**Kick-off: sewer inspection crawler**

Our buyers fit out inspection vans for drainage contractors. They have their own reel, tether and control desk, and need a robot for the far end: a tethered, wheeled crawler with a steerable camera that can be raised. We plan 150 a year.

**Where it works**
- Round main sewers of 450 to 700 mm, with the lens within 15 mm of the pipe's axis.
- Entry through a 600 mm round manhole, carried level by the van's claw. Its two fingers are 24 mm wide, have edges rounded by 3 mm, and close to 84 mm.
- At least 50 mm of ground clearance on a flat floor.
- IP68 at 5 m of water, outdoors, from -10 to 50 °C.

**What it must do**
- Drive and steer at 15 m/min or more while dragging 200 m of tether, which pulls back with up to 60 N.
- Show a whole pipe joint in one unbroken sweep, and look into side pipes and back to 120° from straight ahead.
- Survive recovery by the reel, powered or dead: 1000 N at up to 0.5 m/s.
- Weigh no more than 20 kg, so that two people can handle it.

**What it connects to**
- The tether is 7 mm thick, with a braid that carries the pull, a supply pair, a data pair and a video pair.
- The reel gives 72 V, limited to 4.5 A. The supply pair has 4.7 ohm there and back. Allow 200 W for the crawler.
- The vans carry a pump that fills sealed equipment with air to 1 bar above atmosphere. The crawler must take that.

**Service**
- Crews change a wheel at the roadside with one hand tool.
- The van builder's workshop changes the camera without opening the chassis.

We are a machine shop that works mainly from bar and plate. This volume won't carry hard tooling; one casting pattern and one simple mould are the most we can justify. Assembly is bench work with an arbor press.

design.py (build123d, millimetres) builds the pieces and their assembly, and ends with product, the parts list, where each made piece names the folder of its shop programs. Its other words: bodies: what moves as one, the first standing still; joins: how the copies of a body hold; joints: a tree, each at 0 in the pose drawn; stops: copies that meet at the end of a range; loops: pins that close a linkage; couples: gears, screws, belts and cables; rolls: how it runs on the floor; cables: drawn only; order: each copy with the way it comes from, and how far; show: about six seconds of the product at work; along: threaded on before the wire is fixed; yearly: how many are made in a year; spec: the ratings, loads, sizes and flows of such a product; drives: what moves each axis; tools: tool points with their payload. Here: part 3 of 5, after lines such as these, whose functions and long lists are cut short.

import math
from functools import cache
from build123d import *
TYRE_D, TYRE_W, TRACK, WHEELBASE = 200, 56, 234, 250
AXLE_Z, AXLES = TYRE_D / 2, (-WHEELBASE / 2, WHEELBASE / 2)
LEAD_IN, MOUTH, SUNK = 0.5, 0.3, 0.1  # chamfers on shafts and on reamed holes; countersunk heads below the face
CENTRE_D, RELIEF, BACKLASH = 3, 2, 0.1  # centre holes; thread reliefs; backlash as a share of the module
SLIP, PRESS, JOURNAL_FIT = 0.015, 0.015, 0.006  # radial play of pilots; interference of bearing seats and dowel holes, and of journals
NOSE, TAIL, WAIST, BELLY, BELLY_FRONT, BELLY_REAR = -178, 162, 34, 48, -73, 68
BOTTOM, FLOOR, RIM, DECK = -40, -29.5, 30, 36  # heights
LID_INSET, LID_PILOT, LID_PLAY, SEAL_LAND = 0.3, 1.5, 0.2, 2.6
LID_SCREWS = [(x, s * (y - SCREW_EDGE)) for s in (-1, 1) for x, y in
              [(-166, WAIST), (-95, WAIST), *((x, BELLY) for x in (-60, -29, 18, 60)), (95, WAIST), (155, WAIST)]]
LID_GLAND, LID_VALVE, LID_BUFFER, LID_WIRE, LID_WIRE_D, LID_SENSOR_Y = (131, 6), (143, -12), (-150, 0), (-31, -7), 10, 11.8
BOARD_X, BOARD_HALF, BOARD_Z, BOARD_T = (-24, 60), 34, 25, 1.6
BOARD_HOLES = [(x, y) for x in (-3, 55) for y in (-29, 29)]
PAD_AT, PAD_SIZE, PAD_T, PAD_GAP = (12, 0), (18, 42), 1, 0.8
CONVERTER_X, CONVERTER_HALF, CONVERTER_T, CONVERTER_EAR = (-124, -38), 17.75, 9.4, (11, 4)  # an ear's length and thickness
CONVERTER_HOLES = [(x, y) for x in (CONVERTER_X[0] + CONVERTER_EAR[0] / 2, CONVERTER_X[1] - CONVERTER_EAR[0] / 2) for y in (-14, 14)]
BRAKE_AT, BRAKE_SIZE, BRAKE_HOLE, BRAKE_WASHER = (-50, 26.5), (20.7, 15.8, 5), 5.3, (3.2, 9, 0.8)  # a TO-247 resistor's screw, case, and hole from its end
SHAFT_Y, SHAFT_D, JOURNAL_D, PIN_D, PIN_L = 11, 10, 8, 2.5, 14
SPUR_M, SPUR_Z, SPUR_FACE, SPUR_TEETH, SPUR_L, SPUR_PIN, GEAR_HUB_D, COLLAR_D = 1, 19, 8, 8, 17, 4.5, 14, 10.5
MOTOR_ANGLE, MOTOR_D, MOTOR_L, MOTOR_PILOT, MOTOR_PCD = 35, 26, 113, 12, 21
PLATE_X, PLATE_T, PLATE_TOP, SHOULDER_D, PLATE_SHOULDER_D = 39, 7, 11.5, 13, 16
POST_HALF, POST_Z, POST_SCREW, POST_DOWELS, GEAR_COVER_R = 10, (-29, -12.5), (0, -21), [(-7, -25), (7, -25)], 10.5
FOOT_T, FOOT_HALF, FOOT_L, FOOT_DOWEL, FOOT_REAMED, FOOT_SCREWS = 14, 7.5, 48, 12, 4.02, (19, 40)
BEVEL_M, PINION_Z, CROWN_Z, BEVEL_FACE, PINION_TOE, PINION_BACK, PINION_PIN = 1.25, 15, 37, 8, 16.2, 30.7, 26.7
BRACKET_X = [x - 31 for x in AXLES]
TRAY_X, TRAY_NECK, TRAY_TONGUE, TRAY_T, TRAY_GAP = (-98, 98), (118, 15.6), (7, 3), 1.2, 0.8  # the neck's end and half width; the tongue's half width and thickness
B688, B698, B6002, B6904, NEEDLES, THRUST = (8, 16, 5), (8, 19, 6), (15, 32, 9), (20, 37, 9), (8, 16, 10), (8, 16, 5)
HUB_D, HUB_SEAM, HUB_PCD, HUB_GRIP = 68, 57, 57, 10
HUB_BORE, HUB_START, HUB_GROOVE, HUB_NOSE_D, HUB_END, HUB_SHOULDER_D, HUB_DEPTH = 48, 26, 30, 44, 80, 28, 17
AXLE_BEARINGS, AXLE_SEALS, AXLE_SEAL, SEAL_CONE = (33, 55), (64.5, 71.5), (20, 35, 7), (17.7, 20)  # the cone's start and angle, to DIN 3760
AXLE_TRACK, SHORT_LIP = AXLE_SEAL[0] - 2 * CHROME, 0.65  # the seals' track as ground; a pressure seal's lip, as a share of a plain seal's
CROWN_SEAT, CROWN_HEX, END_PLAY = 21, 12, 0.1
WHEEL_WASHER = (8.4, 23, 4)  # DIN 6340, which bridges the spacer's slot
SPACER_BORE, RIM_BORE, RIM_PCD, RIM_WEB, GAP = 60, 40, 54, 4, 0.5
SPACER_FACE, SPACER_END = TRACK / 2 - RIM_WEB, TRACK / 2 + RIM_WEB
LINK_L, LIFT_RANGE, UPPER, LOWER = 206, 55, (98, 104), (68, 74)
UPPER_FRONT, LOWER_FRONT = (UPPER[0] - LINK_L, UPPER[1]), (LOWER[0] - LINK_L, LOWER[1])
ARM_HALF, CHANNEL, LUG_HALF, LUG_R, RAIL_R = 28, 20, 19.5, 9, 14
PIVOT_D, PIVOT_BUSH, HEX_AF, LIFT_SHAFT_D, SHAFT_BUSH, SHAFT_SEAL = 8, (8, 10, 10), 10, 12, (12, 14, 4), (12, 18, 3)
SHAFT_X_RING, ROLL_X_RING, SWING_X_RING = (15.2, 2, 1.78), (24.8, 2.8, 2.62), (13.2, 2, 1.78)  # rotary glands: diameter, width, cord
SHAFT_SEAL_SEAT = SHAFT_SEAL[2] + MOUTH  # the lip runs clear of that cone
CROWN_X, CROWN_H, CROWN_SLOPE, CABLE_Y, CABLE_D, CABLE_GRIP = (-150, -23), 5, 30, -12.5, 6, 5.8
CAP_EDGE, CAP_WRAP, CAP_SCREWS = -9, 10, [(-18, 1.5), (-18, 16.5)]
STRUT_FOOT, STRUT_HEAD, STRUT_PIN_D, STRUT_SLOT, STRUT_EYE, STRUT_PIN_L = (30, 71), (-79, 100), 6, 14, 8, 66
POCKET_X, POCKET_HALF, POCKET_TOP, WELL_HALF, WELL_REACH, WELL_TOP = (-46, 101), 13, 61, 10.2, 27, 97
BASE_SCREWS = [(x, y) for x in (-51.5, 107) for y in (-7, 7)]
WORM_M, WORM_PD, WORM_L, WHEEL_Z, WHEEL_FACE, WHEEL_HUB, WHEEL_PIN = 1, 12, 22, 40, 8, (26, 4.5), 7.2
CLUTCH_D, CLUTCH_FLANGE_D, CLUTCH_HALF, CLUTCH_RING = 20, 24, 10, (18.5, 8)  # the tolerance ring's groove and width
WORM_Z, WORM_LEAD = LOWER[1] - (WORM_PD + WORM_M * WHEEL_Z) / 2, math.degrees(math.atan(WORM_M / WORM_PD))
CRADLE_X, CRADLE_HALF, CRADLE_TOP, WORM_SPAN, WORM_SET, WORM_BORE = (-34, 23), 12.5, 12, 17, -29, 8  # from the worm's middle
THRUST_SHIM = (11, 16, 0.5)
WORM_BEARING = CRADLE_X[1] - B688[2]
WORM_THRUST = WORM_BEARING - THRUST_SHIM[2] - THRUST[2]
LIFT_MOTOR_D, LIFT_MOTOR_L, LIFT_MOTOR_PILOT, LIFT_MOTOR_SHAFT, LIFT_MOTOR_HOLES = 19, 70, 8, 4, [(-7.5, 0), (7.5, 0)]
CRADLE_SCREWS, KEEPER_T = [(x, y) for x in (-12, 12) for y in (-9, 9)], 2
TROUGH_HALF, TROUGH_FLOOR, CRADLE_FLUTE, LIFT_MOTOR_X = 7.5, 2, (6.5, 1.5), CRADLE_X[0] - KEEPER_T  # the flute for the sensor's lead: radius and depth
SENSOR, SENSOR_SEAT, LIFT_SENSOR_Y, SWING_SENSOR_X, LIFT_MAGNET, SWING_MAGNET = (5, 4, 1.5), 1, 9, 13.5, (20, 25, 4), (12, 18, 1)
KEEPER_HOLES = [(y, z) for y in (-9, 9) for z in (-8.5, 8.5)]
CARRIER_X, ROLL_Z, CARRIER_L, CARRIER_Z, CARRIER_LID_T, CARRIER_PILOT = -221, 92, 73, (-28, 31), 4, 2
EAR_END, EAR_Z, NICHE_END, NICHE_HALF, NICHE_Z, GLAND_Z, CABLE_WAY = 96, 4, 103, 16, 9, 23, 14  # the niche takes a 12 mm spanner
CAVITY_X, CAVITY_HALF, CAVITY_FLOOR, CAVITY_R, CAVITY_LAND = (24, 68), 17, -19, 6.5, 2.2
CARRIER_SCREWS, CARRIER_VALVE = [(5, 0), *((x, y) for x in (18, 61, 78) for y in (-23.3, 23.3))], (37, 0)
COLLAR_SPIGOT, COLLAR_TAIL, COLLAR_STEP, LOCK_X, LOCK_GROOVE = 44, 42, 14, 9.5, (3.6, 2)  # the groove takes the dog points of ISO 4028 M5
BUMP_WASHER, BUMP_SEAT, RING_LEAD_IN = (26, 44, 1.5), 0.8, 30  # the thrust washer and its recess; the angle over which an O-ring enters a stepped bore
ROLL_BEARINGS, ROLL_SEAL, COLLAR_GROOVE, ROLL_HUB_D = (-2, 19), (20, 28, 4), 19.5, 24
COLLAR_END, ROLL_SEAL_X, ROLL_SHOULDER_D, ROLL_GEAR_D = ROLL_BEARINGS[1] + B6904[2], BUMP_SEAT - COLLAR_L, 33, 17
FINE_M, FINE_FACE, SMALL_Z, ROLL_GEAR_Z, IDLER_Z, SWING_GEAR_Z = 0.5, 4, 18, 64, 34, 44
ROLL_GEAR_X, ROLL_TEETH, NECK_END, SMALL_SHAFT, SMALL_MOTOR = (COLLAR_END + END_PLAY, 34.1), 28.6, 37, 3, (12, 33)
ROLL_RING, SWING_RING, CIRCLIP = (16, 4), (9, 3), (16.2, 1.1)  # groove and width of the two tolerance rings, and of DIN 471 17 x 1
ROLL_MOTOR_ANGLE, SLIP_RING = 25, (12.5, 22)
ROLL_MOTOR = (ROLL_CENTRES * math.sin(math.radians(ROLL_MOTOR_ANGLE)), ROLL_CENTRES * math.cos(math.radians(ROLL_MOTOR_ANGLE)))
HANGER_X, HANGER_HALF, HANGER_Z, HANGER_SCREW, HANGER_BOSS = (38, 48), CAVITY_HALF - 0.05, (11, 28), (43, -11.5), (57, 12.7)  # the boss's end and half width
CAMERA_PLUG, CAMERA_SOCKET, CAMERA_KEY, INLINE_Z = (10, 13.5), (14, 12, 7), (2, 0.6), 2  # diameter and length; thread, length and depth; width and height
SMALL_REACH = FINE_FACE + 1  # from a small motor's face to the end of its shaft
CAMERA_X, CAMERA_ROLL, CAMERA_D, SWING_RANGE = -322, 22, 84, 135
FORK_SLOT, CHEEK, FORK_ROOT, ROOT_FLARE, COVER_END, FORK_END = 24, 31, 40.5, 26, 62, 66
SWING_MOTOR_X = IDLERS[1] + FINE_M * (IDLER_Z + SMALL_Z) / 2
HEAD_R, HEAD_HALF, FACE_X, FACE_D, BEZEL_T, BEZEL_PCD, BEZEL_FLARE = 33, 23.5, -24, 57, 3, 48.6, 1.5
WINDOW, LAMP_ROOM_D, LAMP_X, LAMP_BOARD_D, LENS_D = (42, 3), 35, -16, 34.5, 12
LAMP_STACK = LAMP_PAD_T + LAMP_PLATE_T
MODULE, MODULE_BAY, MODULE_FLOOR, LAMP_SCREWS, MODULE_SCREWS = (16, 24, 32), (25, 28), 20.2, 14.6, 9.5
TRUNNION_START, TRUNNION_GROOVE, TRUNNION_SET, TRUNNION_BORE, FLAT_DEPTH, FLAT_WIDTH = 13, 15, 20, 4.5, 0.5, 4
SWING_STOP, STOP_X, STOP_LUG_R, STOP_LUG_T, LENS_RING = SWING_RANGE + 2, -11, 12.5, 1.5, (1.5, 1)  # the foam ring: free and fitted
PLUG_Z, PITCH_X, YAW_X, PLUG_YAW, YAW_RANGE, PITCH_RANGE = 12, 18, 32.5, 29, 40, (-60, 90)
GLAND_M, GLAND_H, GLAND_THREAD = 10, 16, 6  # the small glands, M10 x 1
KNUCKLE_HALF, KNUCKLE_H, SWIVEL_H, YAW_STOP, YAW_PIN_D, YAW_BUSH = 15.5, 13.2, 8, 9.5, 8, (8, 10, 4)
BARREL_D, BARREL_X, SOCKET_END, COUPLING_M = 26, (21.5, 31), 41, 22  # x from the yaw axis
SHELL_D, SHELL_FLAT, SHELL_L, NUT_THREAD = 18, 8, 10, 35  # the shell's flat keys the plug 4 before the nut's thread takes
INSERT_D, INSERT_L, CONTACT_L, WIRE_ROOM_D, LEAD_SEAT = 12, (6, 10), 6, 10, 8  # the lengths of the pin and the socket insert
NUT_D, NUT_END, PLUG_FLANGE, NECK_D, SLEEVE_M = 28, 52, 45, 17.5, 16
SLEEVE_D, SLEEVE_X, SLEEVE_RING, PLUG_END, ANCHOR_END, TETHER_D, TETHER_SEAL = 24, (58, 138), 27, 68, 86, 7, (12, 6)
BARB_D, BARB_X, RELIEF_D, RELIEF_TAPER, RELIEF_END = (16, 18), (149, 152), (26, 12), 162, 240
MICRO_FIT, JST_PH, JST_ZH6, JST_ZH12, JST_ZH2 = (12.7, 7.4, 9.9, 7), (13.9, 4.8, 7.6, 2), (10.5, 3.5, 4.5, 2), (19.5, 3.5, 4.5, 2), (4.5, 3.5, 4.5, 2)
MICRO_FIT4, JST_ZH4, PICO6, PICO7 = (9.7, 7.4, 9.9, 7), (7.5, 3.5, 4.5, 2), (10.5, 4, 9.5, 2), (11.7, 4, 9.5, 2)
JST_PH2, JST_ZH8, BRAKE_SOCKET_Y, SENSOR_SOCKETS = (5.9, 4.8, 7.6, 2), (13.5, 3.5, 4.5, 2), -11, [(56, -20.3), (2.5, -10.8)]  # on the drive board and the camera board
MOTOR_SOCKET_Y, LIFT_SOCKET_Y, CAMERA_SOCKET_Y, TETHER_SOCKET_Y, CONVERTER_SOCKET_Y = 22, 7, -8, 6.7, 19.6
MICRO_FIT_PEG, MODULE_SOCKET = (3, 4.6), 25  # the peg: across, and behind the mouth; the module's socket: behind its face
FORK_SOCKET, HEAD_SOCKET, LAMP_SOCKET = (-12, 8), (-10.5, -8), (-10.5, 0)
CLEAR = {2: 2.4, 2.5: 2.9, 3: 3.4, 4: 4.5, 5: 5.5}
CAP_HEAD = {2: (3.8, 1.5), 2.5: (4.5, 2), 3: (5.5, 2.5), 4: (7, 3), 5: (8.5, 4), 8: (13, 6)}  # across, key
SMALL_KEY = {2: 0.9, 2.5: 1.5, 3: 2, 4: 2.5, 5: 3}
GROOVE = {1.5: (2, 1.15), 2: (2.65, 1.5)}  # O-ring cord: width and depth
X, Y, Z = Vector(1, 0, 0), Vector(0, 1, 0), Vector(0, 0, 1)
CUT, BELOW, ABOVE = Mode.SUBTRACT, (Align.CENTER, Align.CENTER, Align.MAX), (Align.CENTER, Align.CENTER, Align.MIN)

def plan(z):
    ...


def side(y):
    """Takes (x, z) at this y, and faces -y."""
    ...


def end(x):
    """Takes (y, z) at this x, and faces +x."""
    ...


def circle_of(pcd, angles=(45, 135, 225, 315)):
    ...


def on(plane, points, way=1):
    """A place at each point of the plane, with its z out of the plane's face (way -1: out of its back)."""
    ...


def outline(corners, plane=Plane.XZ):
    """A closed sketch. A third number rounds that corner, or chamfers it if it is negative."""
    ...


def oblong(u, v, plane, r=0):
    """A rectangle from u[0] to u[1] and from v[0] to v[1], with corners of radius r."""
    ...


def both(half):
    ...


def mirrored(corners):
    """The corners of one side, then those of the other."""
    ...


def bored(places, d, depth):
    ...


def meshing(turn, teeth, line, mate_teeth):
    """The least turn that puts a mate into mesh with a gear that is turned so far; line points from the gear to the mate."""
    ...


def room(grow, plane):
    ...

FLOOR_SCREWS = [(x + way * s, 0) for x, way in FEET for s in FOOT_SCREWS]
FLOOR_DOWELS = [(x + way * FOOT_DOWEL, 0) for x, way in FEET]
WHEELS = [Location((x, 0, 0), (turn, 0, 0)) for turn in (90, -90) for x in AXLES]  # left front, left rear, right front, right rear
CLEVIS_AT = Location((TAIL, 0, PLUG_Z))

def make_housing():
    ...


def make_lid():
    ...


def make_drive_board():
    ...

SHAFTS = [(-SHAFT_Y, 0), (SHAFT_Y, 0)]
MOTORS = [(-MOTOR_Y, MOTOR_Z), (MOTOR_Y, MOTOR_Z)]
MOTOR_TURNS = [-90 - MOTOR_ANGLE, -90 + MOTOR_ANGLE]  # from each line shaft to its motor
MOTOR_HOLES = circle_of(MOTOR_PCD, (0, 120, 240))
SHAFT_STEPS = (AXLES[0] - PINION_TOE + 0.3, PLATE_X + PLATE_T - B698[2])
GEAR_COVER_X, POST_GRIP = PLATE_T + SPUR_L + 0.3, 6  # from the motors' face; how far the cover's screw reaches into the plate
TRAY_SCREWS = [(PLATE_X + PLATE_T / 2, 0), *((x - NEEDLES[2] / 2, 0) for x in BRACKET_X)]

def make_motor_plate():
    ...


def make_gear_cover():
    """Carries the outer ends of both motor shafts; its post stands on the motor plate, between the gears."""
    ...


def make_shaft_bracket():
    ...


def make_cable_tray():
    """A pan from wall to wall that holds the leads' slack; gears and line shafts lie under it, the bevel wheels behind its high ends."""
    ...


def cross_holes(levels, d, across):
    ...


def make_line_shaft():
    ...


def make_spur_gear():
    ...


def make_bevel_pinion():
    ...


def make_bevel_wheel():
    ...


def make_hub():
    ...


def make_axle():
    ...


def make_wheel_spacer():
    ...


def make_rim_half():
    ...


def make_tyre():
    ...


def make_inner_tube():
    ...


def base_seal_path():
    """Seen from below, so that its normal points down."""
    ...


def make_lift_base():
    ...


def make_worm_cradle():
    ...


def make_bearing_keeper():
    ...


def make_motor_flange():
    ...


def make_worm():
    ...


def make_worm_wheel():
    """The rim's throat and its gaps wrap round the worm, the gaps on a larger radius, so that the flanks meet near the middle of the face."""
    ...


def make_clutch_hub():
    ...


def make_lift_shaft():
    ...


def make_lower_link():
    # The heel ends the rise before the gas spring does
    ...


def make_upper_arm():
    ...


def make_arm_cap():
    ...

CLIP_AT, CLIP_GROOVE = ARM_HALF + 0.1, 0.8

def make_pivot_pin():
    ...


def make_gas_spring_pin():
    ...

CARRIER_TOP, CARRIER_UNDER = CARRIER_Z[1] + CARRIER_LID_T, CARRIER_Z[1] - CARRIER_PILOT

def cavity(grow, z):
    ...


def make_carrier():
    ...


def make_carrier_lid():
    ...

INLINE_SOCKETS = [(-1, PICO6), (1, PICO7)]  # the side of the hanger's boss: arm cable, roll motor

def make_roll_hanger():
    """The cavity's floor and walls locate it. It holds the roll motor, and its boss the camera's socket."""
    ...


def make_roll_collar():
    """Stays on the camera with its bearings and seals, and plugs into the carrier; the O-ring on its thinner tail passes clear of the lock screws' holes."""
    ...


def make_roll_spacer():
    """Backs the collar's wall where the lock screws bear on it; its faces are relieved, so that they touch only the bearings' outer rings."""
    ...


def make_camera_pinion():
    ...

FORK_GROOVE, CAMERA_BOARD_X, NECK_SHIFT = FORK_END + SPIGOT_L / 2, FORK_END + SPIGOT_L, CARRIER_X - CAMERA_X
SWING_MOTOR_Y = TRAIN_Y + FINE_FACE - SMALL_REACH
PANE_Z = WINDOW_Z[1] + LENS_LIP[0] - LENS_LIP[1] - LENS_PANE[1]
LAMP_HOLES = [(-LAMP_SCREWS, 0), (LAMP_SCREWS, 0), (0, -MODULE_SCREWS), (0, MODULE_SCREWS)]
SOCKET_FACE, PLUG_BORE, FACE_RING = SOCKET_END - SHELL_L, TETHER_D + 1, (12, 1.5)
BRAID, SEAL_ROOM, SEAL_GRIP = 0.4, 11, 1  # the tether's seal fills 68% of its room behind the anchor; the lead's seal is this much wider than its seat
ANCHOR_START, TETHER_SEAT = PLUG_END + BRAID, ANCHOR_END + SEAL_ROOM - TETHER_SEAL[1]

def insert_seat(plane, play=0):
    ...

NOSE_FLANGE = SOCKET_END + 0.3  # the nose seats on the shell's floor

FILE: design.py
def nose_blank():
    r, thread = SHELL_D / 2 - 0.05, SLEEVE_M / 2
    with BuildPart() as p:
        revolve(outline([(WIRE_ROOM_D / 2, SOCKET_FACE), (r, SOCKET_FACE, -LEAD_IN), (r, NOSE_FLANGE), (10, NOSE_FLANGE), (10, PLUG_FLANGE), (NECK_D / 2, PLUG_FLANGE),
                         (NECK_D / 2, SLEEVE_X[0]), (thread - 0.8, SLEEVE_X[0]), (thread - 0.8, SLEEVE_X[0] + RELIEF), (thread, SLEEVE_X[0] + RELIEF), (thread, PLUG_END, -0.7),
                         (WIRE_ROOM_D / 2, PLUG_END, -LEAD_IN)]), Axis.Z)
    return p.part


def make_plug_nose():
    with BuildPart() as p:
        add(nose_blank())
        extrude(insert_seat(plan(SOCKET_FACE)), INSERT_L[1], mode=CUT)
        extrude(oblong(both(SHELL_D), (SHELL_FLAT - 0.15, SHELL_D), plan(SOCKET_FACE)), NOSE_FLANGE - SOCKET_FACE, mode=CUT)
    return p.part


def make_coupling_nut():
    start, thread = BARREL_X[1] + GAP, COUPLING_M / 2
    with BuildPart() as p:
        revolve(outline([(thread, NUT_THREAD), (thread + 0.2, NUT_THREAD), (thread + 0.2, start), (NUT_D / 2, start, -1), (NUT_D / 2, NUT_END - 4),
                         (NUT_D / 2 - 3, NUT_END), (NECK_D / 2 + 0.1, NUT_END), (NECK_D / 2 + 0.1, PLUG_FLANGE), (thread - 0.5, PLUG_FLANGE),
                         (thread - 0.5, SOCKET_END + RELIEF), (thread, SOCKET_END + RELIEF)]), Axis.Z)
    return p.part


ANCHOR_R, ANCHOR_CONE = (7.1, 5.2), PLUG_END + 4  # the wedge that grips the tether's braid


def make_plug_sleeve():
    (start, stop), thread, r = SLEEVE_X, SLEEVE_M / 2, SLEEVE_D / 2
    seat, floor = ANCHOR_R[1] + BRAID, TETHER_SEAT + TETHER_SEAL[1]
    with BuildPart() as p:
        revolve(outline([(thread, start), (r, start, -1), (r, stop - 5), (SLEEVE_RING / 2, stop - 5, -LEAD_IN), (SLEEVE_RING / 2, stop, -LEAD_IN), (BARB_D[0] / 2, stop),
                         (BARB_D[0] / 2, BARB_X[0]), (BARB_D[1] / 2, BARB_X[0]), (BARB_D[1] / 2, BARB_X[1], -1.5), (PLUG_BORE / 2, BARB_X[1]), (PLUG_BORE / 2, floor),
                         (seat, floor), (seat, ANCHOR_END), (ANCHOR_R[0] + BRAID, ANCHOR_CONE), (thread - 0.5, PLUG_END + RELIEF), (thread, PLUG_END + RELIEF)]), Axis.Z)
    return p.part


def make_braid_anchor():
    bore = TETHER_D / 2 + 0.1
    with BuildPart() as p:
        revolve(outline([(bore, ANCHOR_START), (ANCHOR_R[0], ANCHOR_START), (ANCHOR_R[0], ANCHOR_CONE), (ANCHOR_R[1], ANCHOR_END), (bore, ANCHOR_END)]), Axis.Z)
    return p.part


def make_braid():
    """The tether's braid, where it leaves the jacket and is folded back over the anchor."""
    bore, (wide, narrow) = TETHER_D / 2 + 0.1, ANCHOR_R
    with BuildPart() as p:
        revolve(outline([(bore, PLUG_END), (wide + BRAID, PLUG_END), (wide + BRAID, ANCHOR_CONE), (narrow + BRAID, ANCHOR_END), (narrow, ANCHOR_END), (wide, ANCHOR_CONE),
                         (wide, ANCHOR_START), (bore, ANCHOR_START)]), Axis.Z)
    return p.part


def relief_bore():
    r = TETHER_D / 2 + 0.05
    return [(r, RELIEF_END), (r + 1.5, BARB_X[1]), (BARB_D[1] / 2, BARB_X[1]), (BARB_D[1] / 2, BARB_X[0]), (BARB_D[0] / 2, BARB_X[0]), (BARB_D[0] / 2, SLEEVE_X[1])]


def make_bend_relief():
    big, small = RELIEF_D[0] / 2, RELIEF_D[1] / 2
    with BuildPart() as p:
        revolve(outline([(big, SLEEVE_X[1], 1), (big, RELIEF_TAPER, 2), (big - 3, RELIEF_TAPER + 8), (small, RELIEF_END - 6), (small + 1, RELIEF_END - 5),
                         (small + 1, RELIEF_END, 1), *relief_bore()]), Axis.Z)
        with Locations((0, 0, SLEEVE_X[1] + 8), (0, 0, SLEEVE_X[1] + 17)):
            Torus(big + 0.4, 1.3, mode=CUT)
        with Locations((0, 0, RELIEF_TAPER + 14)):
            Torus(big - 3, 1.3, mode=CUT)
    return p.part


# ---------------------------------------------------------------- bought parts
def socket(key, top, depth):
    with BuildSketch(plan(top), mode=Mode.PRIVATE) as hexagon:
        RegularPolygon(key / 2, 6, major_radius=False)
    extrude(hexagon.sketch, -depth, mode=CUT)


@cache
def make_screw(standard, d, length):
    shank = [(0, -length), (d / 2, -length, -0.12 * d)]
    head, key, top = {
        "ISO4762": lambda: ([(d / 2, 0), (CAP_HEAD[d][0] / 2, 0), (CAP_HEAD[d][0] / 2, d, -0.08 * d), (0, d)], CAP_HEAD[d][1], d),
        "ISO7380": lambda: ([(d / 2, 0), (0.95 * d, 0), (0.95 * d, 0.3 * d, 0.2 * d), (0.4 * d, 0.55 * d), (0, 0.55 * d)], SMALL_KEY[d], 0.55 * d),
        "ISO10642": lambda: ([(d / 2, -0.62 * d), (1.12 * d, 0), (0, 0)], SMALL_KEY[d], 0),
        "ISO4026": lambda: ([(d / 2, 0), (0, 0)], 0.9 if d == 2 else d / 2, 0)}[standard]()
    with BuildPart() as p:
        revolve(outline(shank + head), Axis.Z)
        socket(key, top, 0.45 * d)
    return p.part


@cache
def make_ring(bore, outside, width, edge=0):
    """Washers, bushes, panes and pins."""
    broken = (-edge,) * bool(edge)
    with BuildPart() as p:
        revolve(outline([(bore / 2, 0, *broken * bool(bore)), (outside / 2, 0, *broken), (outside / 2, width, *broken), (bore / 2, width, *broken * bool(bore))]), Axis.Z)
    return p.part


def make_inner_ring(size):
    bore, outside, width = size
    return make_ring(bore, bore + 0.32 * (outside - bore), width, 0.2)


def make_outer_ring(size):
    bore, outside, width = size
    return make_ring(bore + 0.32 * (outside - bore) + 0.5, outside, width, 0.3)


def make_lock_screw():
    """ISO 4028 M5 x 8, with a dog point."""
    with BuildPart() as p:
        revolve(outline([(0, -8), (1.75, -8), (1.75, -5.5), (2.5, -5.5, -LEAD_IN), (2.5, 0), (0, 0)]), Axis.Z)
        socket(2.5, 0, 3)
    return p.part


def make_x_ring(shaft, gland):
    """Four lobes, in the middle of a gland that starts at z = 0."""
    d, width, cord = gland
    with BuildPart() as p:
        with BuildSketch(Plane.XZ):
            with Locations(((shaft + d) / 4, width / 2)):
                Rectangle(0.75 * cord, 0.75 * cord)
                with GridLocations(0.6 * cord, 0.6 * cord, 2, 2):
                    Circle(0.2 * cord)
        revolve(axis=Axis.Z)
    return p.part


def make_lip_seal(size, lip=1):
    (shaft, bore, width), wall = (size[0] / 2, size[1] / 2, size[2]), (size[1] - size[0]) / 8
    root, edge, tip = (width * (1 - lip * share) for share in (0.4, 0.75, 0.9))
    with BuildPart() as p:
        revolve(outline([(bore, 0), (bore, width, -0.2), (shaft + 0.3, width), (shaft + wall / 2, root), (shaft - 0.1, edge), (shaft + wall, tip),
                         (shaft + 1.5 * wall, width - wall), (bore - wall, width - wall), (bore - wall, 0)]), Axis.Z)
    return p.part


def make_o_ring(bore, cord):
    with BuildPart() as p:
        Torus((bore + cord) / 2, cord / 2)
    return p.part


def make_cord_ring(path, cord, depth=None):
    """An O-ring as it lies on the floor of its face groove."""
    wire = path.wire().translate(path.face().normal_at() * (cord / 2 - (depth or GROOVE[cord][1])))
    with BuildPart() as p:
        with BuildSketch(Plane(wire @ 0, z_dir=wire % 0)):
            Circle(cord / 2)
        sweep(path=wire)
    return p.part


def make_e_clip(groove, outside):
    with BuildPart() as p:
        add(make_ring(groove, outside, 0.7))
        extrude(outline(mirrored([(0, -0.42 * groove), (0.3 * groove, -0.42 * groove), (outside / 2, -0.55 * groove)]), plan(0)), 0.7, mode=CUT)
    return p.part


def make_circlip():
    r = CIRCLIP[0] / 2
    with BuildPart() as p:
        with BuildSketch():
            with Locations((-0.4, 0)):
                Circle(r + 1.9)
            with Locations((r + 1.5, 0)):
                RectangleRounded(4.4, 8, 1.5)
            Circle(r, mode=CUT)
            Rectangle(2 * r, 1.5, align=(Align.MIN, Align.CENTER), mode=CUT)
            with Locations(*((r + 1.9, y) for y in both(2.3))):
                Circle(0.85, mode=CUT)
        extrude(amount=1)
    return p.part


def make_tolerance_ring(ring, bore):
    with BuildPart() as p:
        with Locations((0, 0, -ring[1] / 2)):
            add(make_ring(ring[0] - 0.04, bore + 0.04, ring[1]))
    return p.part


def make_thrust_washer(housed):
    bore, outside, width = THRUST
    return make_ring(bore + 0.2, outside, 1.5, 0.2) if housed else make_ring(bore, outside - 0.4, width - 1.52, 0.2)


def make_converter():
    (front, rear), (ear_l, ear_t) = CONVERTER_X, CONVERTER_EAR
    with BuildPart() as p:
        extrude(oblong(CONVERTER_X, both(CONVERTER_HALF), plan(0), 2), -ear_t)
        extrude(oblong((front + ear_l, rear - ear_l), both(CONVERTER_HALF), plan(0)), -CONVERTER_T)
        bored(on(plan(0), CONVERTER_HOLES), CLEAR[3], ear_t)
    return p.part


def make_brake_resistor():
    length, width, thickness = BRAKE_SIZE
    with BuildPart() as p:
        extrude(oblong((-BRAKE_HOLE, length - BRAKE_HOLE), both(width / 2), plan(0), 0.5), -thickness)
        bored([Location()], 3.6, thickness)
    return p.part


def make_gearmotor(d, length, shaft_d, pilot=0, holes=(), thread=(3, 7)):
    """Planetary head, motor and encoder behind z = 0."""
    r, head, back = d / 2, -0.39 * length, -0.9 * length
    with BuildPart() as p:
        revolve(outline([(0, -length), (r - 0.3, -length, -LEAD_IN), (r - 0.3, back), (r - 0.1, back), (r - 0.1, head), (r, head), (r, 0, -0.3),
                         *([(pilot / 2 - SLIP, 0), (pilot / 2 - SLIP, 2), (0, 2)] if pilot else [(0, 0)])]), Axis.Z)
        bored([Pos(0, 0, 2)], shaft_d + 0.06, 2 + shaft_d * 1.5)
        if holes:
            bored(on(plan(0), holes), *thread)
    return p.part


def make_motor_shaft(d, length, pin=0):
    """A gearmotor's output: with a cross hole at pin, or else with a flat toward +y."""
    with BuildPart() as p:
        revolve(outline([(0, 0.1 - 1.5 * d), (d / 2, 0.1 - 1.5 * d), (d / 2, length, -0.2), (0, length)]), Axis.Z)
        if pin:
            cross_holes([pin], PIN_D, d)
        else:
            extrude(oblong(both(d), (d / 2 - FLAT_DEPTH, d), plan(0.8)), length, mode=CUT)
    return p.part


def hexagon(flats, start, height):
    with BuildSketch(plan(start), mode=Mode.PRIVATE) as nut:
        RegularPolygon(flats / 2, 6, major_radius=False)
    extrude(nut.sketch, height)


def make_gland(thread, height, bore):
    flats = thread + 2
    with BuildPart() as p:
        revolve(outline([(0, -GLAND_THREAD), (thread / 2, -GLAND_THREAD), (thread / 2, height - 3), (flats / 2 - 0.5, height - 3), (flats / 2 - 2, height), (0, height)]), Axis.Z)
        hexagon(flats, 0, 3)
        hexagon(flats, 5, height - 8)
        bored([Pos(0, 0, height)], bore, height + GLAND_THREAD)
    return p.part


def make_fill_valve():
    with BuildPart() as p:
        revolve(outline([(0, -6), (4, -6), (4, 2.5), (4.7, 2.5), (4.7, 8, 1.5), (0, 8)]), Axis.Z)
        hexagon(11, 0, 2.5)
    return p.part


def make_buffer():
    with BuildPart() as p:
        revolve(outline([(0, -6), (2, -6), (2, 0), (8, 0), (7, ROLL_Z + CARRIER_Z[0] - DECK, 2), (0, ROLL_Z + CARRIER_Z[0] - DECK)]), Axis.Z)
    return p.part


STRUT_L = math.dist(STRUT_FOOT, STRUT_HEAD)
STRUT_OPEN, STRUT_STROKE, PISTON = 181, 70, (13, 18)  # the lift uses 67 of the stroke, and reaches neither end

def make_strut_tube():
    mouth, top = STRUT_OPEN - STRUT_STROKE - 10, PISTON[1] + STRUT_OPEN - STRUT_L
    floor = top - STRUT_STROKE - (PISTON[1] - PISTON[0])
    with BuildPart() as p:
        revolve(outline([(0, 0), (3.5, 0), (3.5, 6), (6, 8), (6, mouth, 1), (2.03, mouth), (2.03, top), (5, top), (5, floor), (0, floor)]), Axis.Z)
        Cylinder(5, STRUT_EYE, rotation=(90, 0, 0))
        cross_holes([0], STRUT_PIN_D + 0.1, STRUT_SLOT)
    return p.part


def make_strut_rod():
    with BuildPart() as p:
        revolve(outline([(0, PISTON[0]), (4.97, PISTON[0]), (4.97, PISTON[1]), (2, PISTON[1]), (2, STRUT_L), (0, STRUT_L)]), Axis.Z)
        with Locations((0, 0, STRUT_L)):
            Cylinder(5.5, 6, rotation=(90, 0, 0))
        cross_holes([STRUT_L], STRUT_PIN_D + 0.1, 6)
    return p.part


def make_slip_ring():
    with BuildPart() as p:
        add(make_ring(0, SLIP_RING[0] - 0.04, SLIP_RING[1], 0.3))
        bored([Pos(0, 0, SLIP_RING[1])], 5.06, 6)
    return p.part


def make_slip_ring_stub():
    with BuildPart() as p:
        with Locations((0, 0, SLIP_RING[1] - 5.9)):
            Cylinder(2.5, 13, align=ABOVE)
        for y in (-3, 2):
            extrude(oblong((y, y + 1), both(3), plan(SLIP_RING[1] + 0.5)), 8, mode=CUT)
    return p.part


def camera_key(play, plane):
    """The section of the camera's plug, or of its socket."""
    with BuildSketch(plane) as section:
        Circle(CAMERA_PLUG[0] / 2 + play)
        Rectangle(CAMERA_KEY[0] + 2 * play, CAMERA_PLUG[0] / 2 + CAMERA_KEY[1] + play, align=(Align.CENTER, Align.MIN))
    return section.sketch


def make_camera_plug():
    """Its face lies at z = 0; the slip ring's stub and wires are potted in its back."""
    with BuildPart() as p:
        extrude(camera_key(0, Plane.XY), -CAMERA_PLUG[1])
        with Locations((0, 0, -CAMERA_PLUG[1] - GAP - SLIP_RING[1])):
            add(make_slip_ring_stub(), mode=CUT)
    return p.part


def make_camera_socket():
    """Its flange seats at z = 0, and its mouth points to -z; the key enters 2 before the roll gear's teeth do.
    The plug stays 1 off its floor, so that a bump on the camera doesn't pass through the slip ring."""
    thread, length, depth = CAMERA_SOCKET
    with BuildPart() as p:
        Cylinder(thread / 2, length, align=BELOW)
        hexagon(thread + 2, 0, 2)
        extrude(camera_key(0.04, plan(-length)), depth, mode=CUT)
        with Locations((0, 0, -length)):
            Cone(CAMERA_PLUG[0] / 2 + 0.8, CAMERA_PLUG[0] / 2, 0.8, align=ABOVE, mode=CUT)
    return p.part


HOOD = PANE_Z - LENS_RING[1]
MODULE_SOCKET_AT = Plane((-(MODULE[0] + JST_ZH4[1]) / 2, 0, -MODULE_SOCKET), Y, Z).location


def make_zoom_module():
    with BuildPart() as p:
        extrude(oblong(both(MODULE[0] / 2), both(MODULE[1] / 2), plan(0), 3), -MODULE[2])
        revolve(outline([(0, 0), (LENS_D / 2, 0), (LENS_D / 2, LAMP_STACK + HOOD), (LENS_D / 2 - 1, LAMP_STACK + HOOD), (3, 6), (0, 6.5)]), Axis.Z)
        bored(on(plan(0), LAMP_HOLES[2:]), 2, 5)
        with Locations(MODULE_SOCKET_AT):
            add(make_board_socket(JST_ZH4))
    return p.part


def make_insert(pins):
    """Six contacts; the mating face lies at z = 0, and the crawler's pins point to +z."""
    with BuildPart() as p:
        extrude(insert_seat(Plane.XY, 0.02), -INSERT_L[0] if pins else INSERT_L[1])
        with Locations(*on(plan(0), circle_of(7, range(0, 360, 60)))):
            Cylinder(0.75, CONTACT_L, align=ABOVE, mode=Mode.ADD if pins else CUT)
    return p.part


def plug_nose(size, tight=0):
    """The keyed end of a board plug, which fills its socket below z = 0."""
    u, v = size[0] / 2 - 0.6 + tight, size[1] / 2 - 0.6 + tight
    return outline([(-u, -v), (u, -v), (u, v, -0.6), (-u, v)], plan(0))


@cache
def make_board_socket(size):
    with BuildPart() as p:
        Box(*size[:3], align=BELOW)
        extrude(plug_nose(size), -0.7 * size[2], mode=CUT)
    return p.part


@cache
def make_board_plug(size):
    with BuildPart() as p:
        Box(size[0] - 0.6, size[1] - 0.6, size[3], align=ABOVE)
        extrude(plug_nose(size, PRESS), -0.7 * size[2])
    return p.part


def make_block(length, width, height):
    with BuildPart() as p:
        Box(length, width, height, align=ABOVE)
    return p.part


# ---------------------------------------------------------------- places
def at(plane, point=(0, 0), turn=0):
    return plane.location * Location((*point, 0), turn)


def facing_front(x):
    """Takes (y, -z) at this x, and faces -x."""
    return Plane((x, 0, 0), Y, -X)


def along(frames, *stations):
    return [f * Pos(0, 0, z) for f in frames for z in stations]


def within(frames, places):
    return [f * p for f in frames for p in places]


def across(z, reach):
    """A place on the +y side of a turned piece, with its z pointing away from the axis."""
    return Location((0, reach, z), (-90, 0, 0))


def turned_over(z, seal):
    """A shaft seal from z on, with its lip toward +z. At every shaft the outer lip faces the water, and a second seal behind it holds the air."""
    return Location((0, 0, z + seal[2]), (0, 180, 0))


def at_edge(size, end_index, y):
    """A socket that lies on the drive board, with its mouth in the front (0) or the rear (1) edge."""
    return BOARD_AT * Plane((BOARD_X[end_index], y, BOARD_T + size[1] / 2), Y, X if end_index else -X).location


def on_back(board, size, point, turn=0):
    return board * Location((*point, -size[2]), (180, 0, turn))


CHASSIS = Pos(0, 0, AXLE_Z)
BOARD_AT = CHASSIS * Location((0, 0, BOARD_Z), (180, 0, 0))
WHEEL_AT = within([CHASSIS], WHEELS)
SHAFT_AT = within([CHASSIS], on(end(0), SHAFTS))
SHAFT_BEARING_AT, NEEDLES_AT = along(SHAFT_AT, SHAFT_STEPS[1]), along(SHAFT_AT, *(x - NEEDLES[2] for x in BRACKET_X))
PLATE_AT, LID_UNDER = CHASSIS * Pos(PLATE_X, 0, 0), RIM - LID_PILOT
MOTOR_AT = [CHASSIS * at(end(PLATE_X), m, turn) for m, turn in zip(MOTORS, MOTOR_TURNS)]
ROTOR_AT = [CHASSIS * at(end(PLATE_X), m, meshing(0, SPUR_Z, turn, SPUR_Z)) for m, turn in zip(MOTORS, MOTOR_TURNS)]
SPUR_AT = along(ROTOR_AT, PLATE_T) + along(SHAFT_AT, PLATE_X + PLATE_T)
PINION_AT = [CHASSIS * at(facing_front(x), shaft, turn) for shaft, turn in zip(SHAFTS, (180, 0)) for x in AXLES]
WORM_AT = CHASSIS * Pos(LOWER[0], 0, WORM_Z)
WORM_AXIS, LIFT_AT, ARM_AT = WORM_AT * at(end(0)), CHASSIS * at(side(0), LOWER), CHASSIS * Pos(UPPER[0], 0, UPPER[1])
LIFT_MOTOR_AT, WORM_ENDS = WORM_AXIS * Pos(0, 0, LIFT_MOTOR_X), [WORM_AXIS * Rot(0, 180, 0), WORM_AXIS]
PIVOT_AT = within([CHASSIS], on(side(0), [UPPER, UPPER_FRONT, LOWER_FRONT]))
SIDES = [Location(), Rot(0, 180, 0)]
STRUT_WAY = Vector(STRUT_HEAD[0] - STRUT_FOOT[0], 0, STRUT_HEAD[1] - STRUT_FOOT[1]).normalized()
STRUT_AT = CHASSIS * Plane((STRUT_FOOT[0], 0, STRUT_FOOT[1]), Y.cross(STRUT_WAY), STRUT_WAY).location
CARRIER_AT = CHASSIS * Pos(CARRIER_X, 0, ROLL_Z)
COLLAR_AT = CARRIER_AT * at(end(0))
CAMERA_AT = CHASSIS * Location((CAMERA_X, 0, ROLL_Z), (-CAMERA_ROLL, 0, 0))
NECK_AT = CAMERA_AT * at(end(0))
CHEEK_AT = [CAMERA_AT * Plane((0, 0, 0), -X, Y).location, CAMERA_AT * at(side(0))]  # gear side, wire side
COVER_AT = [CAMERA_AT * Rot(turn, 0, 0) for turn in (-90, 90)]
IDLER_TURNS = [first := meshing(0, SWING_GEAR_Z, 180, IDLER_Z), meshing(first, IDLER_Z, 180, IDLER_Z)]
SMALL_MOTOR_AT = [
    CARRIER_AT * at(facing_front(ROLL_TEETH + FINE_FACE + 1), (ROLL_MOTOR[0], -ROLL_MOTOR[1]), -meshing(-CAMERA_ROLL, ROLL_GEAR_Z, 90 - ROLL_MOTOR_ANGLE, SMALL_Z)),
    CHEEK_AT[0] * Location((-SWING_MOTOR_X, 0, SWING_MOTOR_Y), meshing(IDLER_TURNS[1], IDLER_Z, 180, SMALL_Z))]
SMALL_PINION_AT = along(SMALL_MOTOR_AT, SMALL_REACH - FINE_FACE)
INLINE_AT = [CARRIER_AT * Pos(HANGER_X[1] + size[0] / 2, hand * (HANGER_BOSS[1] + size[1] / 2), INLINE_Z) for hand, size in INLINE_SOCKETS]
LAMP_AT, BEZEL_AT = CAMERA_AT * at(facing_front(LAMP_X)), CAMERA_AT * at(facing_front(FACE_X))
MODULE_AT, BRAKE_SEAT = LAMP_AT * Pos(0, 0, -LAMP_STACK), CHASSIS * Location((*BRAKE_AT, LID_UNDER - BRAKE_SIZE[2]), (180, 0, 0))
JOINT_AT = CHASSIS * CLEVIS_AT
KNUCKLE_AT = JOINT_AT * Pos(PITCH_X, 0, 0)
SWIVEL_AT = KNUCKLE_AT * Location((YAW_X, 0, 0), -PLUG_YAW)
SWIVEL_CAP_AT = [KNUCKLE_AT * Location((YAW_X, 0, 0), (turn, 0, 0)) * Pos(0, 0, KNUCKLE_H) for turn in (0, 180)]
PLUG_AT = SWIVEL_AT * at(end(0))
POWER_AT = [at_edge(MICRO_FIT, 0, MOTOR_SOCKET_Y), at_edge(MICRO_FIT, 0, -MOTOR_SOCKET_Y), at_edge(MICRO_FIT, 1, TETHER_SOCKET_Y)]  # left motor, right motor, tether
SIGNAL_AT = [at_edge(JST_PH, 0, LIFT_SOCKET_Y), at_edge(JST_PH, 1, CAMERA_SOCKET_Y)]  # lift motor, camera
CONVERTER_SOCKET_AT, BRAKE_SOCKET_AT = at_edge(MICRO_FIT4, 1, CONVERTER_SOCKET_Y), at_edge(JST_PH2, 0, BRAKE_SOCKET_Y)
CAMERA_BOARD_AT = NECK_AT * Pos(0, 0, CAMERA_BOARD_X)
RING_SOCKET_AT, LAMP_SOCKET_AT = CAMERA_BOARD_AT * Pos(0, 0, BOARD_T + JST_ZH12[2]), on_back(LAMP_AT, JST_ZH2, LAMP_SOCKET, 90)
FORK_SOCKET_AT, HEAD_SOCKET_AT = on_back(CAMERA_BOARD_AT, JST_ZH6, FORK_SOCKET), on_back(CAMERA_BOARD_AT, JST_ZH8, HEAD_SOCKET)
SENSOR_AT = [WORM_AT * Pos(0, LIFT_SENSOR_Y, CRADLE_TOP - SENSOR_SEAT), CHEEK_AT[1] * Pos(SWING_SENSOR_X, 0, CHEEK - SENSOR[2])]  # lift, swing
SENSOR_SOCKET_AT = [BOARD_AT * Location((*SENSOR_SOCKETS[0], BOARD_T + JST_ZH4[2]), 90), on_back(CAMERA_BOARD_AT, JST_ZH4, SENSOR_SOCKETS[1])]


def screws(frames, places, standard, d, length):
    return [p * Pos(0, 0, -SUNK * (standard == "ISO10642")) * make_screw(standard, d, length) for p in within(frames, places)]


def copies(places, piece):
    return [p * piece for p in places]


if __name__ == "__main__":
    assembly = Compound(children=[
        CHASSIS * make_housing(),  # Housing-1
        CHASSIS * make_lid(),  # Lid-1
        CHASSIS * make_cord_ring(room(SEAL_LAND, plan(RIM)), 2),  # Lid O-ring-1
        *screws([CHASSIS], on(plan(DECK), LID_SCREWS), "ISO7380", 4, 12),  # Lid screw
        CHASSIS * Pos(*LID_GLAND, DECK) * make_gland(12, 20, CABLE_D),  # Lid gland-1
        *copies([CHASSIS * Pos(*LID_VALVE, DECK), CARRIER_AT * Pos(*CARRIER_VALVE, CARRIER_TOP)], make_fill_valve()),  # Fill valve
        CHASSIS * Pos(*LID_BUFFER, DECK) * make_buffer(),  # Lift buffer-1
        CHASSIS * Pos(0, 0, LID_UNDER) * make_converter(),  # Converter-1
        *screws([CHASSIS], on(plan(LID_UNDER - CONVERTER_EAR[1]), CONVERTER_HOLES, -1), "ISO4762", 3, 8),  # Converter screw
        CHASSIS * Pos(*BRAKE_AT, LID_UNDER) * make_brake_resistor(),  # Brake resistor-1
        BRAKE_SEAT * make_ring(*BRAKE_WASHER),  # Resistor washer-1
        BRAKE_SEAT * Pos(0, 0, BRAKE_WASHER[2]) * make_screw("ISO7380", 3, 10),  # Resistor screw-1
        BOARD_AT * make_drive_board(),  # Drive board-1
        CONVERTER_SOCKET_AT * make_board_socket(MICRO_FIT4),  # Converter socket-1
        CONVERTER_SOCKET_AT * make_board_plug(MICRO_FIT4),  # Converter plug-1
        *copies(POWER_AT, make_board_socket(MICRO_FIT)),  # Power socket
        *copies(POWER_AT, make_board_plug(MICRO_FIT)),  # Power plug
        *copies(SIGNAL_AT, make_board_socket(JST_PH)),  # Signal socket
        *copies(SIGNAL_AT, make_board_plug(JST_PH)),  # Signal plug
        BRAKE_SOCKET_AT * make_board_socket(JST_PH2),  # Resistor socket-1
        BRAKE_SOCKET_AT * make_board_plug(JST_PH2),  # Resistor plug-1
        *copies(SENSOR_AT, make_block(*SENSOR)),  # Angle sensor
        *copies(SENSOR_SOCKET_AT, make_board_socket(JST_ZH4)),  # Sensor socket
        *copies(SENSOR_SOCKET_AT, make_board_plug(JST_ZH4)),  # Sensor plug
        CHASSIS * Pos(*PAD_AT, BOARD_Z) * make_block(*PAD_SIZE, PAD_T),  # Thermal pad-1
        *screws([CHASSIS], on(plan(BOARD_Z - BOARD_T), BOARD_HOLES, -1), "ISO4762", 3, 6),  # Drive board screw
        PLATE_AT * make_motor_plate(),  # Motor plate-1
        PLATE_AT * make_gear_cover(),  # Gear cover-1
        *copies(within([PLATE_AT], on(end(PLATE_T - 5), POST_DOWELS)), make_ring(0, 3, 10, 0.3)),  # Gear cover dowel
        PLATE_AT * at(end(GEAR_COVER_X + PLATE_T), POST_SCREW) * make_screw("ISO4762", 5, 30),  # Gear cover screw-1
        CHASSIS * Pos(0, 0, PLATE_TOP) * make_cable_tray(),  # Cable tray-1
        *screws([CHASSIS], on(plan(PLATE_TOP + TRAY_T), TRAY_SCREWS), "ISO7380", 3, 5),  # Tray screw
        *copies([CHASSIS * Pos(x, 0, 0) for x in BRACKET_X], make_shaft_bracket()),  # Shaft bracket
        *copies(within([CHASSIS], on(plan(FLOOR - 6), FLOOR_DOWELS)), make_ring(0, 4, 12, 0.4)),  # Foot dowel
        *screws([CHASSIS], on(plan(FLOOR + FOOT_T), FLOOR_SCREWS), "ISO4762", 4, 20),  # Foot screw
        *copies(MOTOR_AT, make_gearmotor(MOTOR_D, MOTOR_L, JOURNAL_D, MOTOR_PILOT, MOTOR_HOLES)),  # Drive motor
        *copies(ROTOR_AT, make_motor_shaft(JOURNAL_D, GEAR_COVER_X + B688[2], PLATE_T + SPUR_PIN)),  # Drive motor shaft
        *copies(along(ROTOR_AT, GEAR_COVER_X), make_inner_ring(B688)),  # Motor bearing inner ring
        *copies(along(ROTOR_AT, GEAR_COVER_X), make_outer_ring(B688)),  # Motor bearing outer ring
        *screws(MOTOR_AT, on(plan(PLATE_T), MOTOR_HOLES), "ISO10642", 3, 12),  # Motor screw
        *copies(SHAFT_AT, make_line_shaft()),  # Line shaft
        *copies(SHAFT_BEARING_AT, make_inner_ring(B698)),  # Shaft bearing inner ring
        *copies(SHAFT_BEARING_AT, make_outer_ring(B698)),  # Shaft bearing outer ring
        *copies(NEEDLES_AT, make_ring(NEEDLES[0], 12, NEEDLES[2], 0.2)),  # Needle bearing inner ring
        *copies(NEEDLES_AT, make_ring(12.06, *NEEDLES[1:], 0.3)),  # Needle bearing outer ring
        *copies(SPUR_AT, make_spur_gear()),  # Spur gear
        *copies(within(SPUR_AT, [across(SPUR_PIN, -PIN_L / 2)]), make_ring(1, PIN_D, PIN_L, 0.2)),  # Spur gear pin
        *copies(PINION_AT, make_bevel_pinion()),  # Bevel pinion
        *copies(within(PINION_AT, [across(PINION_PIN, -PIN_L / 2)]), make_ring(1, PIN_D, PIN_L, 0.2)),  # Bevel pinion pin
        *copies(WHEEL_AT, make_hub()),  # Hub
        *copies(along(WHEEL_AT, HUB_GROOVE), make_o_ring(45, 2)),  # Hub O-ring
        *screws(WHEEL_AT, on(plan(WAIST + HUB_GRIP), circle_of(HUB_PCD)), "ISO4762", 4, 16),  # Hub screw
        *copies(along(WHEEL_AT, *AXLE_BEARINGS), make_inner_ring(B6002)),  # Axle bearing inner ring
        *copies(along(WHEEL_AT, *AXLE_BEARINGS), make_outer_ring(B6002)),  # Axle bearing outer ring
        *copies(within(WHEEL_AT, [Pos(0, 0, AXLE_SEALS[0]), turned_over(AXLE_SEALS[1], AXLE_SEAL)]), make_lip_seal(AXLE_SEAL, SHORT_LIP)),  # Axle seal
        *copies(WHEEL_AT, make_axle()),  # Axle
        *copies(along(WHEEL_AT, SHAFT_Y), make_bevel_wheel()),  # Bevel wheel
        *copies(along(WHEEL_AT, CROWN_SEAT - 1.2), make_ring(5.3, 15, 1.2)),  # Bevel wheel washer
        *screws(WHEEL_AT, on(plan(CROWN_SEAT - 1.2), [(0, 0)], -1), "ISO7380", 5, 10),  # Bevel wheel screw
        *copies(WHEEL_AT, make_wheel_spacer()),  # Wheel spacer
        *copies(within(along(WHEEL_AT, TRACK / 2), [Rot(180, 0, 0), Location()]), make_rim_half()),  # Rim half
        *copies(along(WHEEL_AT, TRACK / 2), make_tyre()),  # Tyre
        *copies(along(WHEEL_AT, TRACK / 2), make_inner_tube()),  # Inner tube
        *screws(WHEEL_AT, on(plan(SPACER_END), circle_of(RIM_PCD)), "ISO4762", 5, 16),  # Rim screw
        *copies(along(WHEEL_AT, SPACER_END), make_ring(*WHEEL_WASHER)),  # Wheel washer
        *screws(WHEEL_AT, on(plan(SPACER_END + WHEEL_WASHER[2]), [(0, 0)]), "ISO4762", 8, 16),  # Wheel bolt
        CHASSIS * make_lift_base(),  # Lift base-1
        CHASSIS * make_cord_ring(base_seal_path(), 1.5),  # Lift base O-ring-1
        *screws([CHASSIS], on(plan(LID_UNDER), BASE_SCREWS, -1), "ISO10642", 4, 16),  # Lift base screw
        WORM_AT * make_worm_cradle(),  # Worm cradle-1
        *screws([WORM_AT], on(plan(LID_UNDER - WORM_Z), CRADLE_SCREWS, -1), "ISO10642", 3, 12),  # Cradle screw
        *copies(along(WORM_ENDS, WORM_THRUST), make_thrust_washer(False)),  # Thrust bearing inner ring
        *copies(along(WORM_ENDS, WORM_THRUST + THRUST[2] - 1.5), make_thrust_washer(True)),  # Thrust bearing outer ring
        *copies(along(WORM_ENDS, WORM_THRUST + THRUST[2]), make_ring(*THRUST_SHIM)),  # Thrust shim
        *copies(along(WORM_ENDS, WORM_BEARING), make_inner_ring(B688)),  # Worm bearing inner ring
        *copies(along(WORM_ENDS, WORM_BEARING), make_outer_ring(B688)),  # Worm bearing outer ring
        WORM_AXIS * Pos(0, 0, CRADLE_X[1]) * make_bearing_keeper(),  # Bearing keeper-1
        *screws([WORM_AXIS], on(plan(CRADLE_X[1] + KEEPER_T), KEEPER_HOLES), "ISO4762", 2.5, 6),  # Keeper screw
        WORM_AXIS * Rot(0, 0, 90) * make_worm(),  # Worm-1
        WORM_AXIS * across(WORM_SET, LIFT_MOTOR_SHAFT / 2 - FLAT_DEPTH + 3) * make_screw("ISO4026", 3, 3),  # Worm set screw-1
        LIFT_MOTOR_AT * make_gearmotor(LIFT_MOTOR_D, LIFT_MOTOR_L, LIFT_MOTOR_SHAFT, LIFT_MOTOR_PILOT, LIFT_MOTOR_HOLES, (2, 4)),  # Lift motor-1
        LIFT_MOTOR_AT * make_motor_shaft(LIFT_MOTOR_SHAFT, 11),  # Lift motor shaft-1
        LIFT_MOTOR_AT * make_motor_flange(),  # Motor flange-1
        *screws([LIFT_MOTOR_AT], on(plan(KEEPER_T), LIFT_MOTOR_HOLES), "ISO10642", 2, 5),  # Lift motor screw
        *screws([LIFT_MOTOR_AT], on(plan(0), KEEPER_HOLES, -1), "ISO4762", 2.5, 6),  # Flange screw
        LIFT_AT * make_worm_wheel(),  # Worm wheel-1
        LIFT_AT * make_clutch_hub(),  # Clutch hub-1
        LIFT_AT * Pos(0, 0, LEAD_IN - CLUTCH_HALF) * make_ring(*LIFT_MAGNET),  # Lift magnet-1
        LIFT_AT * make_tolerance_ring(CLUTCH_RING, CLUTCH_D),  # Tolerance ring-1
        LIFT_AT * across(WHEEL_PIN, -CLUTCH_FLANGE_D / 2) * make_ring(1.2, 3, CLUTCH_FLANGE_D, 0.2),  # Clutch pin-1
        LIFT_AT * make_lift_shaft(),  # Lift shaft-1
        *copies(along(within([LIFT_AT], SIDES), WELL_HALF), make_ring(*SHAFT_BUSH, 0.2)),  # Lift shaft bush
        *copies(within(within([LIFT_AT], SIDES), [turned_over(LUG_HALF - SHAFT_SEAL_SEAT, SHAFT_SEAL)]), make_lip_seal(SHAFT_SEAL)),  # Lift shaft seal
        *copies(along(within([LIFT_AT], SIDES), LUG_HALF - SHAFT_SEAL_SEAT - SHAFT_X_RING[1]), make_x_ring(LIFT_SHAFT_D, SHAFT_X_RING)),  # Lift X-ring seal
        *copies(along([LIFT_AT], CHANNEL, -ARM_HALF), make_lower_link()),  # Lower link
        *copies(along(within([LIFT_AT], SIDES), ARM_HALF), make_ring(5.3, 15, 1.2)),  # Link washer
        *screws(within([LIFT_AT], SIDES), [Pos(0, 0, ARM_HALF + 1.2)], "ISO7380", 5, 10),  # Link screw
        ARM_AT * make_upper_arm(),  # Upper arm-1
        ARM_AT * make_arm_cap(),  # Arm cap-1
        *screws([ARM_AT], on(plan(RAIL_R + CROWN_H), CAP_SCREWS), "ISO10642", 3, 12),  # Arm cap screw
        *copies(PIVOT_AT, make_pivot_pin()),  # Pivot pin
        *copies(along(PIVOT_AT, LUG_HALF - PIVOT_BUSH[2], -LUG_HALF), make_ring(*PIVOT_BUSH, 0.2)),  # Pivot bush
        *copies(along(PIVOT_AT, CLIP_AT + 0.05), make_e_clip(6, 12)),  # Pivot clip
        STRUT_AT * make_strut_tube(),  # Gas spring tube-1
        STRUT_AT * make_strut_rod(),  # Gas spring rod-1
        CHASSIS * at(side(18), STRUT_FOOT) * make_ring(0, STRUT_PIN_D, 36, 0.5),  # Gas spring dowel-1
        CHASSIS * at(side(0), STRUT_HEAD) * make_gas_spring_pin(),  # Gas spring pin-1
        *copies(along([CHASSIS * at(side(0), STRUT_HEAD)], CLIP_AT + 0.05, -CLIP_AT - 0.75), make_e_clip(4, 9)),  # Gas spring clip
        CARRIER_AT * make_carrier(),  # Carrier-1
        CARRIER_AT * make_carrier_lid(),  # Carrier lid-1
        CARRIER_AT * make_cord_ring(cavity(CAVITY_LAND, CARRIER_Z[1]), 1.5),  # Carrier O-ring-1
        *screws([CARRIER_AT], on(plan(CARRIER_TOP), CARRIER_SCREWS), "ISO10642", 3, 10),  # Carrier screw
        CARRIER_AT * at(end(CARRIER_L), (0, GLAND_Z)) * make_gland(GLAND_M, GLAND_H, CABLE_D),  # Carrier gland-1
        CARRIER_AT * make_roll_hanger(),  # Roll hanger-1
        CARRIER_AT * Pos(*HANGER_SCREW, HANGER_Z[0]) * make_screw("ISO4762", 4, 35),  # Hanger screw-1
        INLINE_AT[0] * make_board_socket(PICO6),  # Arm socket-1
        INLINE_AT[0] * make_board_plug(PICO6),  # Arm plug-1
        INLINE_AT[1] * make_board_socket(PICO7),  # Roll socket-1
        INLINE_AT[1] * make_board_plug(PICO7),  # Roll plug-1
        *copies(SMALL_MOTOR_AT, make_gearmotor(SMALL_MOTOR[0] - 0.04, SMALL_MOTOR[1], SMALL_SHAFT)),  # Camera motor
        *copies(SMALL_MOTOR_AT, make_motor_shaft(SMALL_SHAFT, SMALL_REACH)),  # Camera motor shaft

        *copies(SMALL_PINION_AT, make_camera_pinion()),  # Camera pinion
        *screws([CARRIER_AT], on(plan(ROLL_MOTOR[1] + SMALL_MOTOR[0] / 2 + 3.98), [(sum(HANGER_X) / 2, ROLL_MOTOR[0])]), "ISO4026", 3, 4),  # Roll motor set screw
        COLLAR_AT * make_roll_collar(),  # Roll collar-1
        COLLAR_AT * Pos(0, 0, COLLAR_GROOVE) * make_o_ring(COLLAR_TAIL - 2 * GROOVE[1.5][1], 1.5),  # Collar O-ring-1
        *copies(along(within([CARRIER_AT * at(side(0), (LOCK_X, 0))], SIDES), ARM_HALF), make_lock_screw()),  # Camera lock screw
        COLLAR_AT * Pos(0, 0, ROLL_SEAL_X - BUMP_WASHER[2]) * make_ring(*BUMP_WASHER),  # Thrust washer-1
        COLLAR_AT * Pos(0, 0, ROLL_SEAL_X) * make_lip_seal(ROLL_SEAL),  # Roll seal-1
        COLLAR_AT * Pos(0, 0, ROLL_SEAL_X + ROLL_SEAL[2]) * make_x_ring(B6904[0], ROLL_X_RING),  # Roll X-ring seal-1
        COLLAR_AT * Pos(0, 0, ROLL_BEARINGS[0] + B6904[2]) * make_roll_spacer(),  # Roll spacer-1
        *copies(along([COLLAR_AT], *ROLL_BEARINGS), make_inner_ring(B6904)),  # Roll bearing inner ring
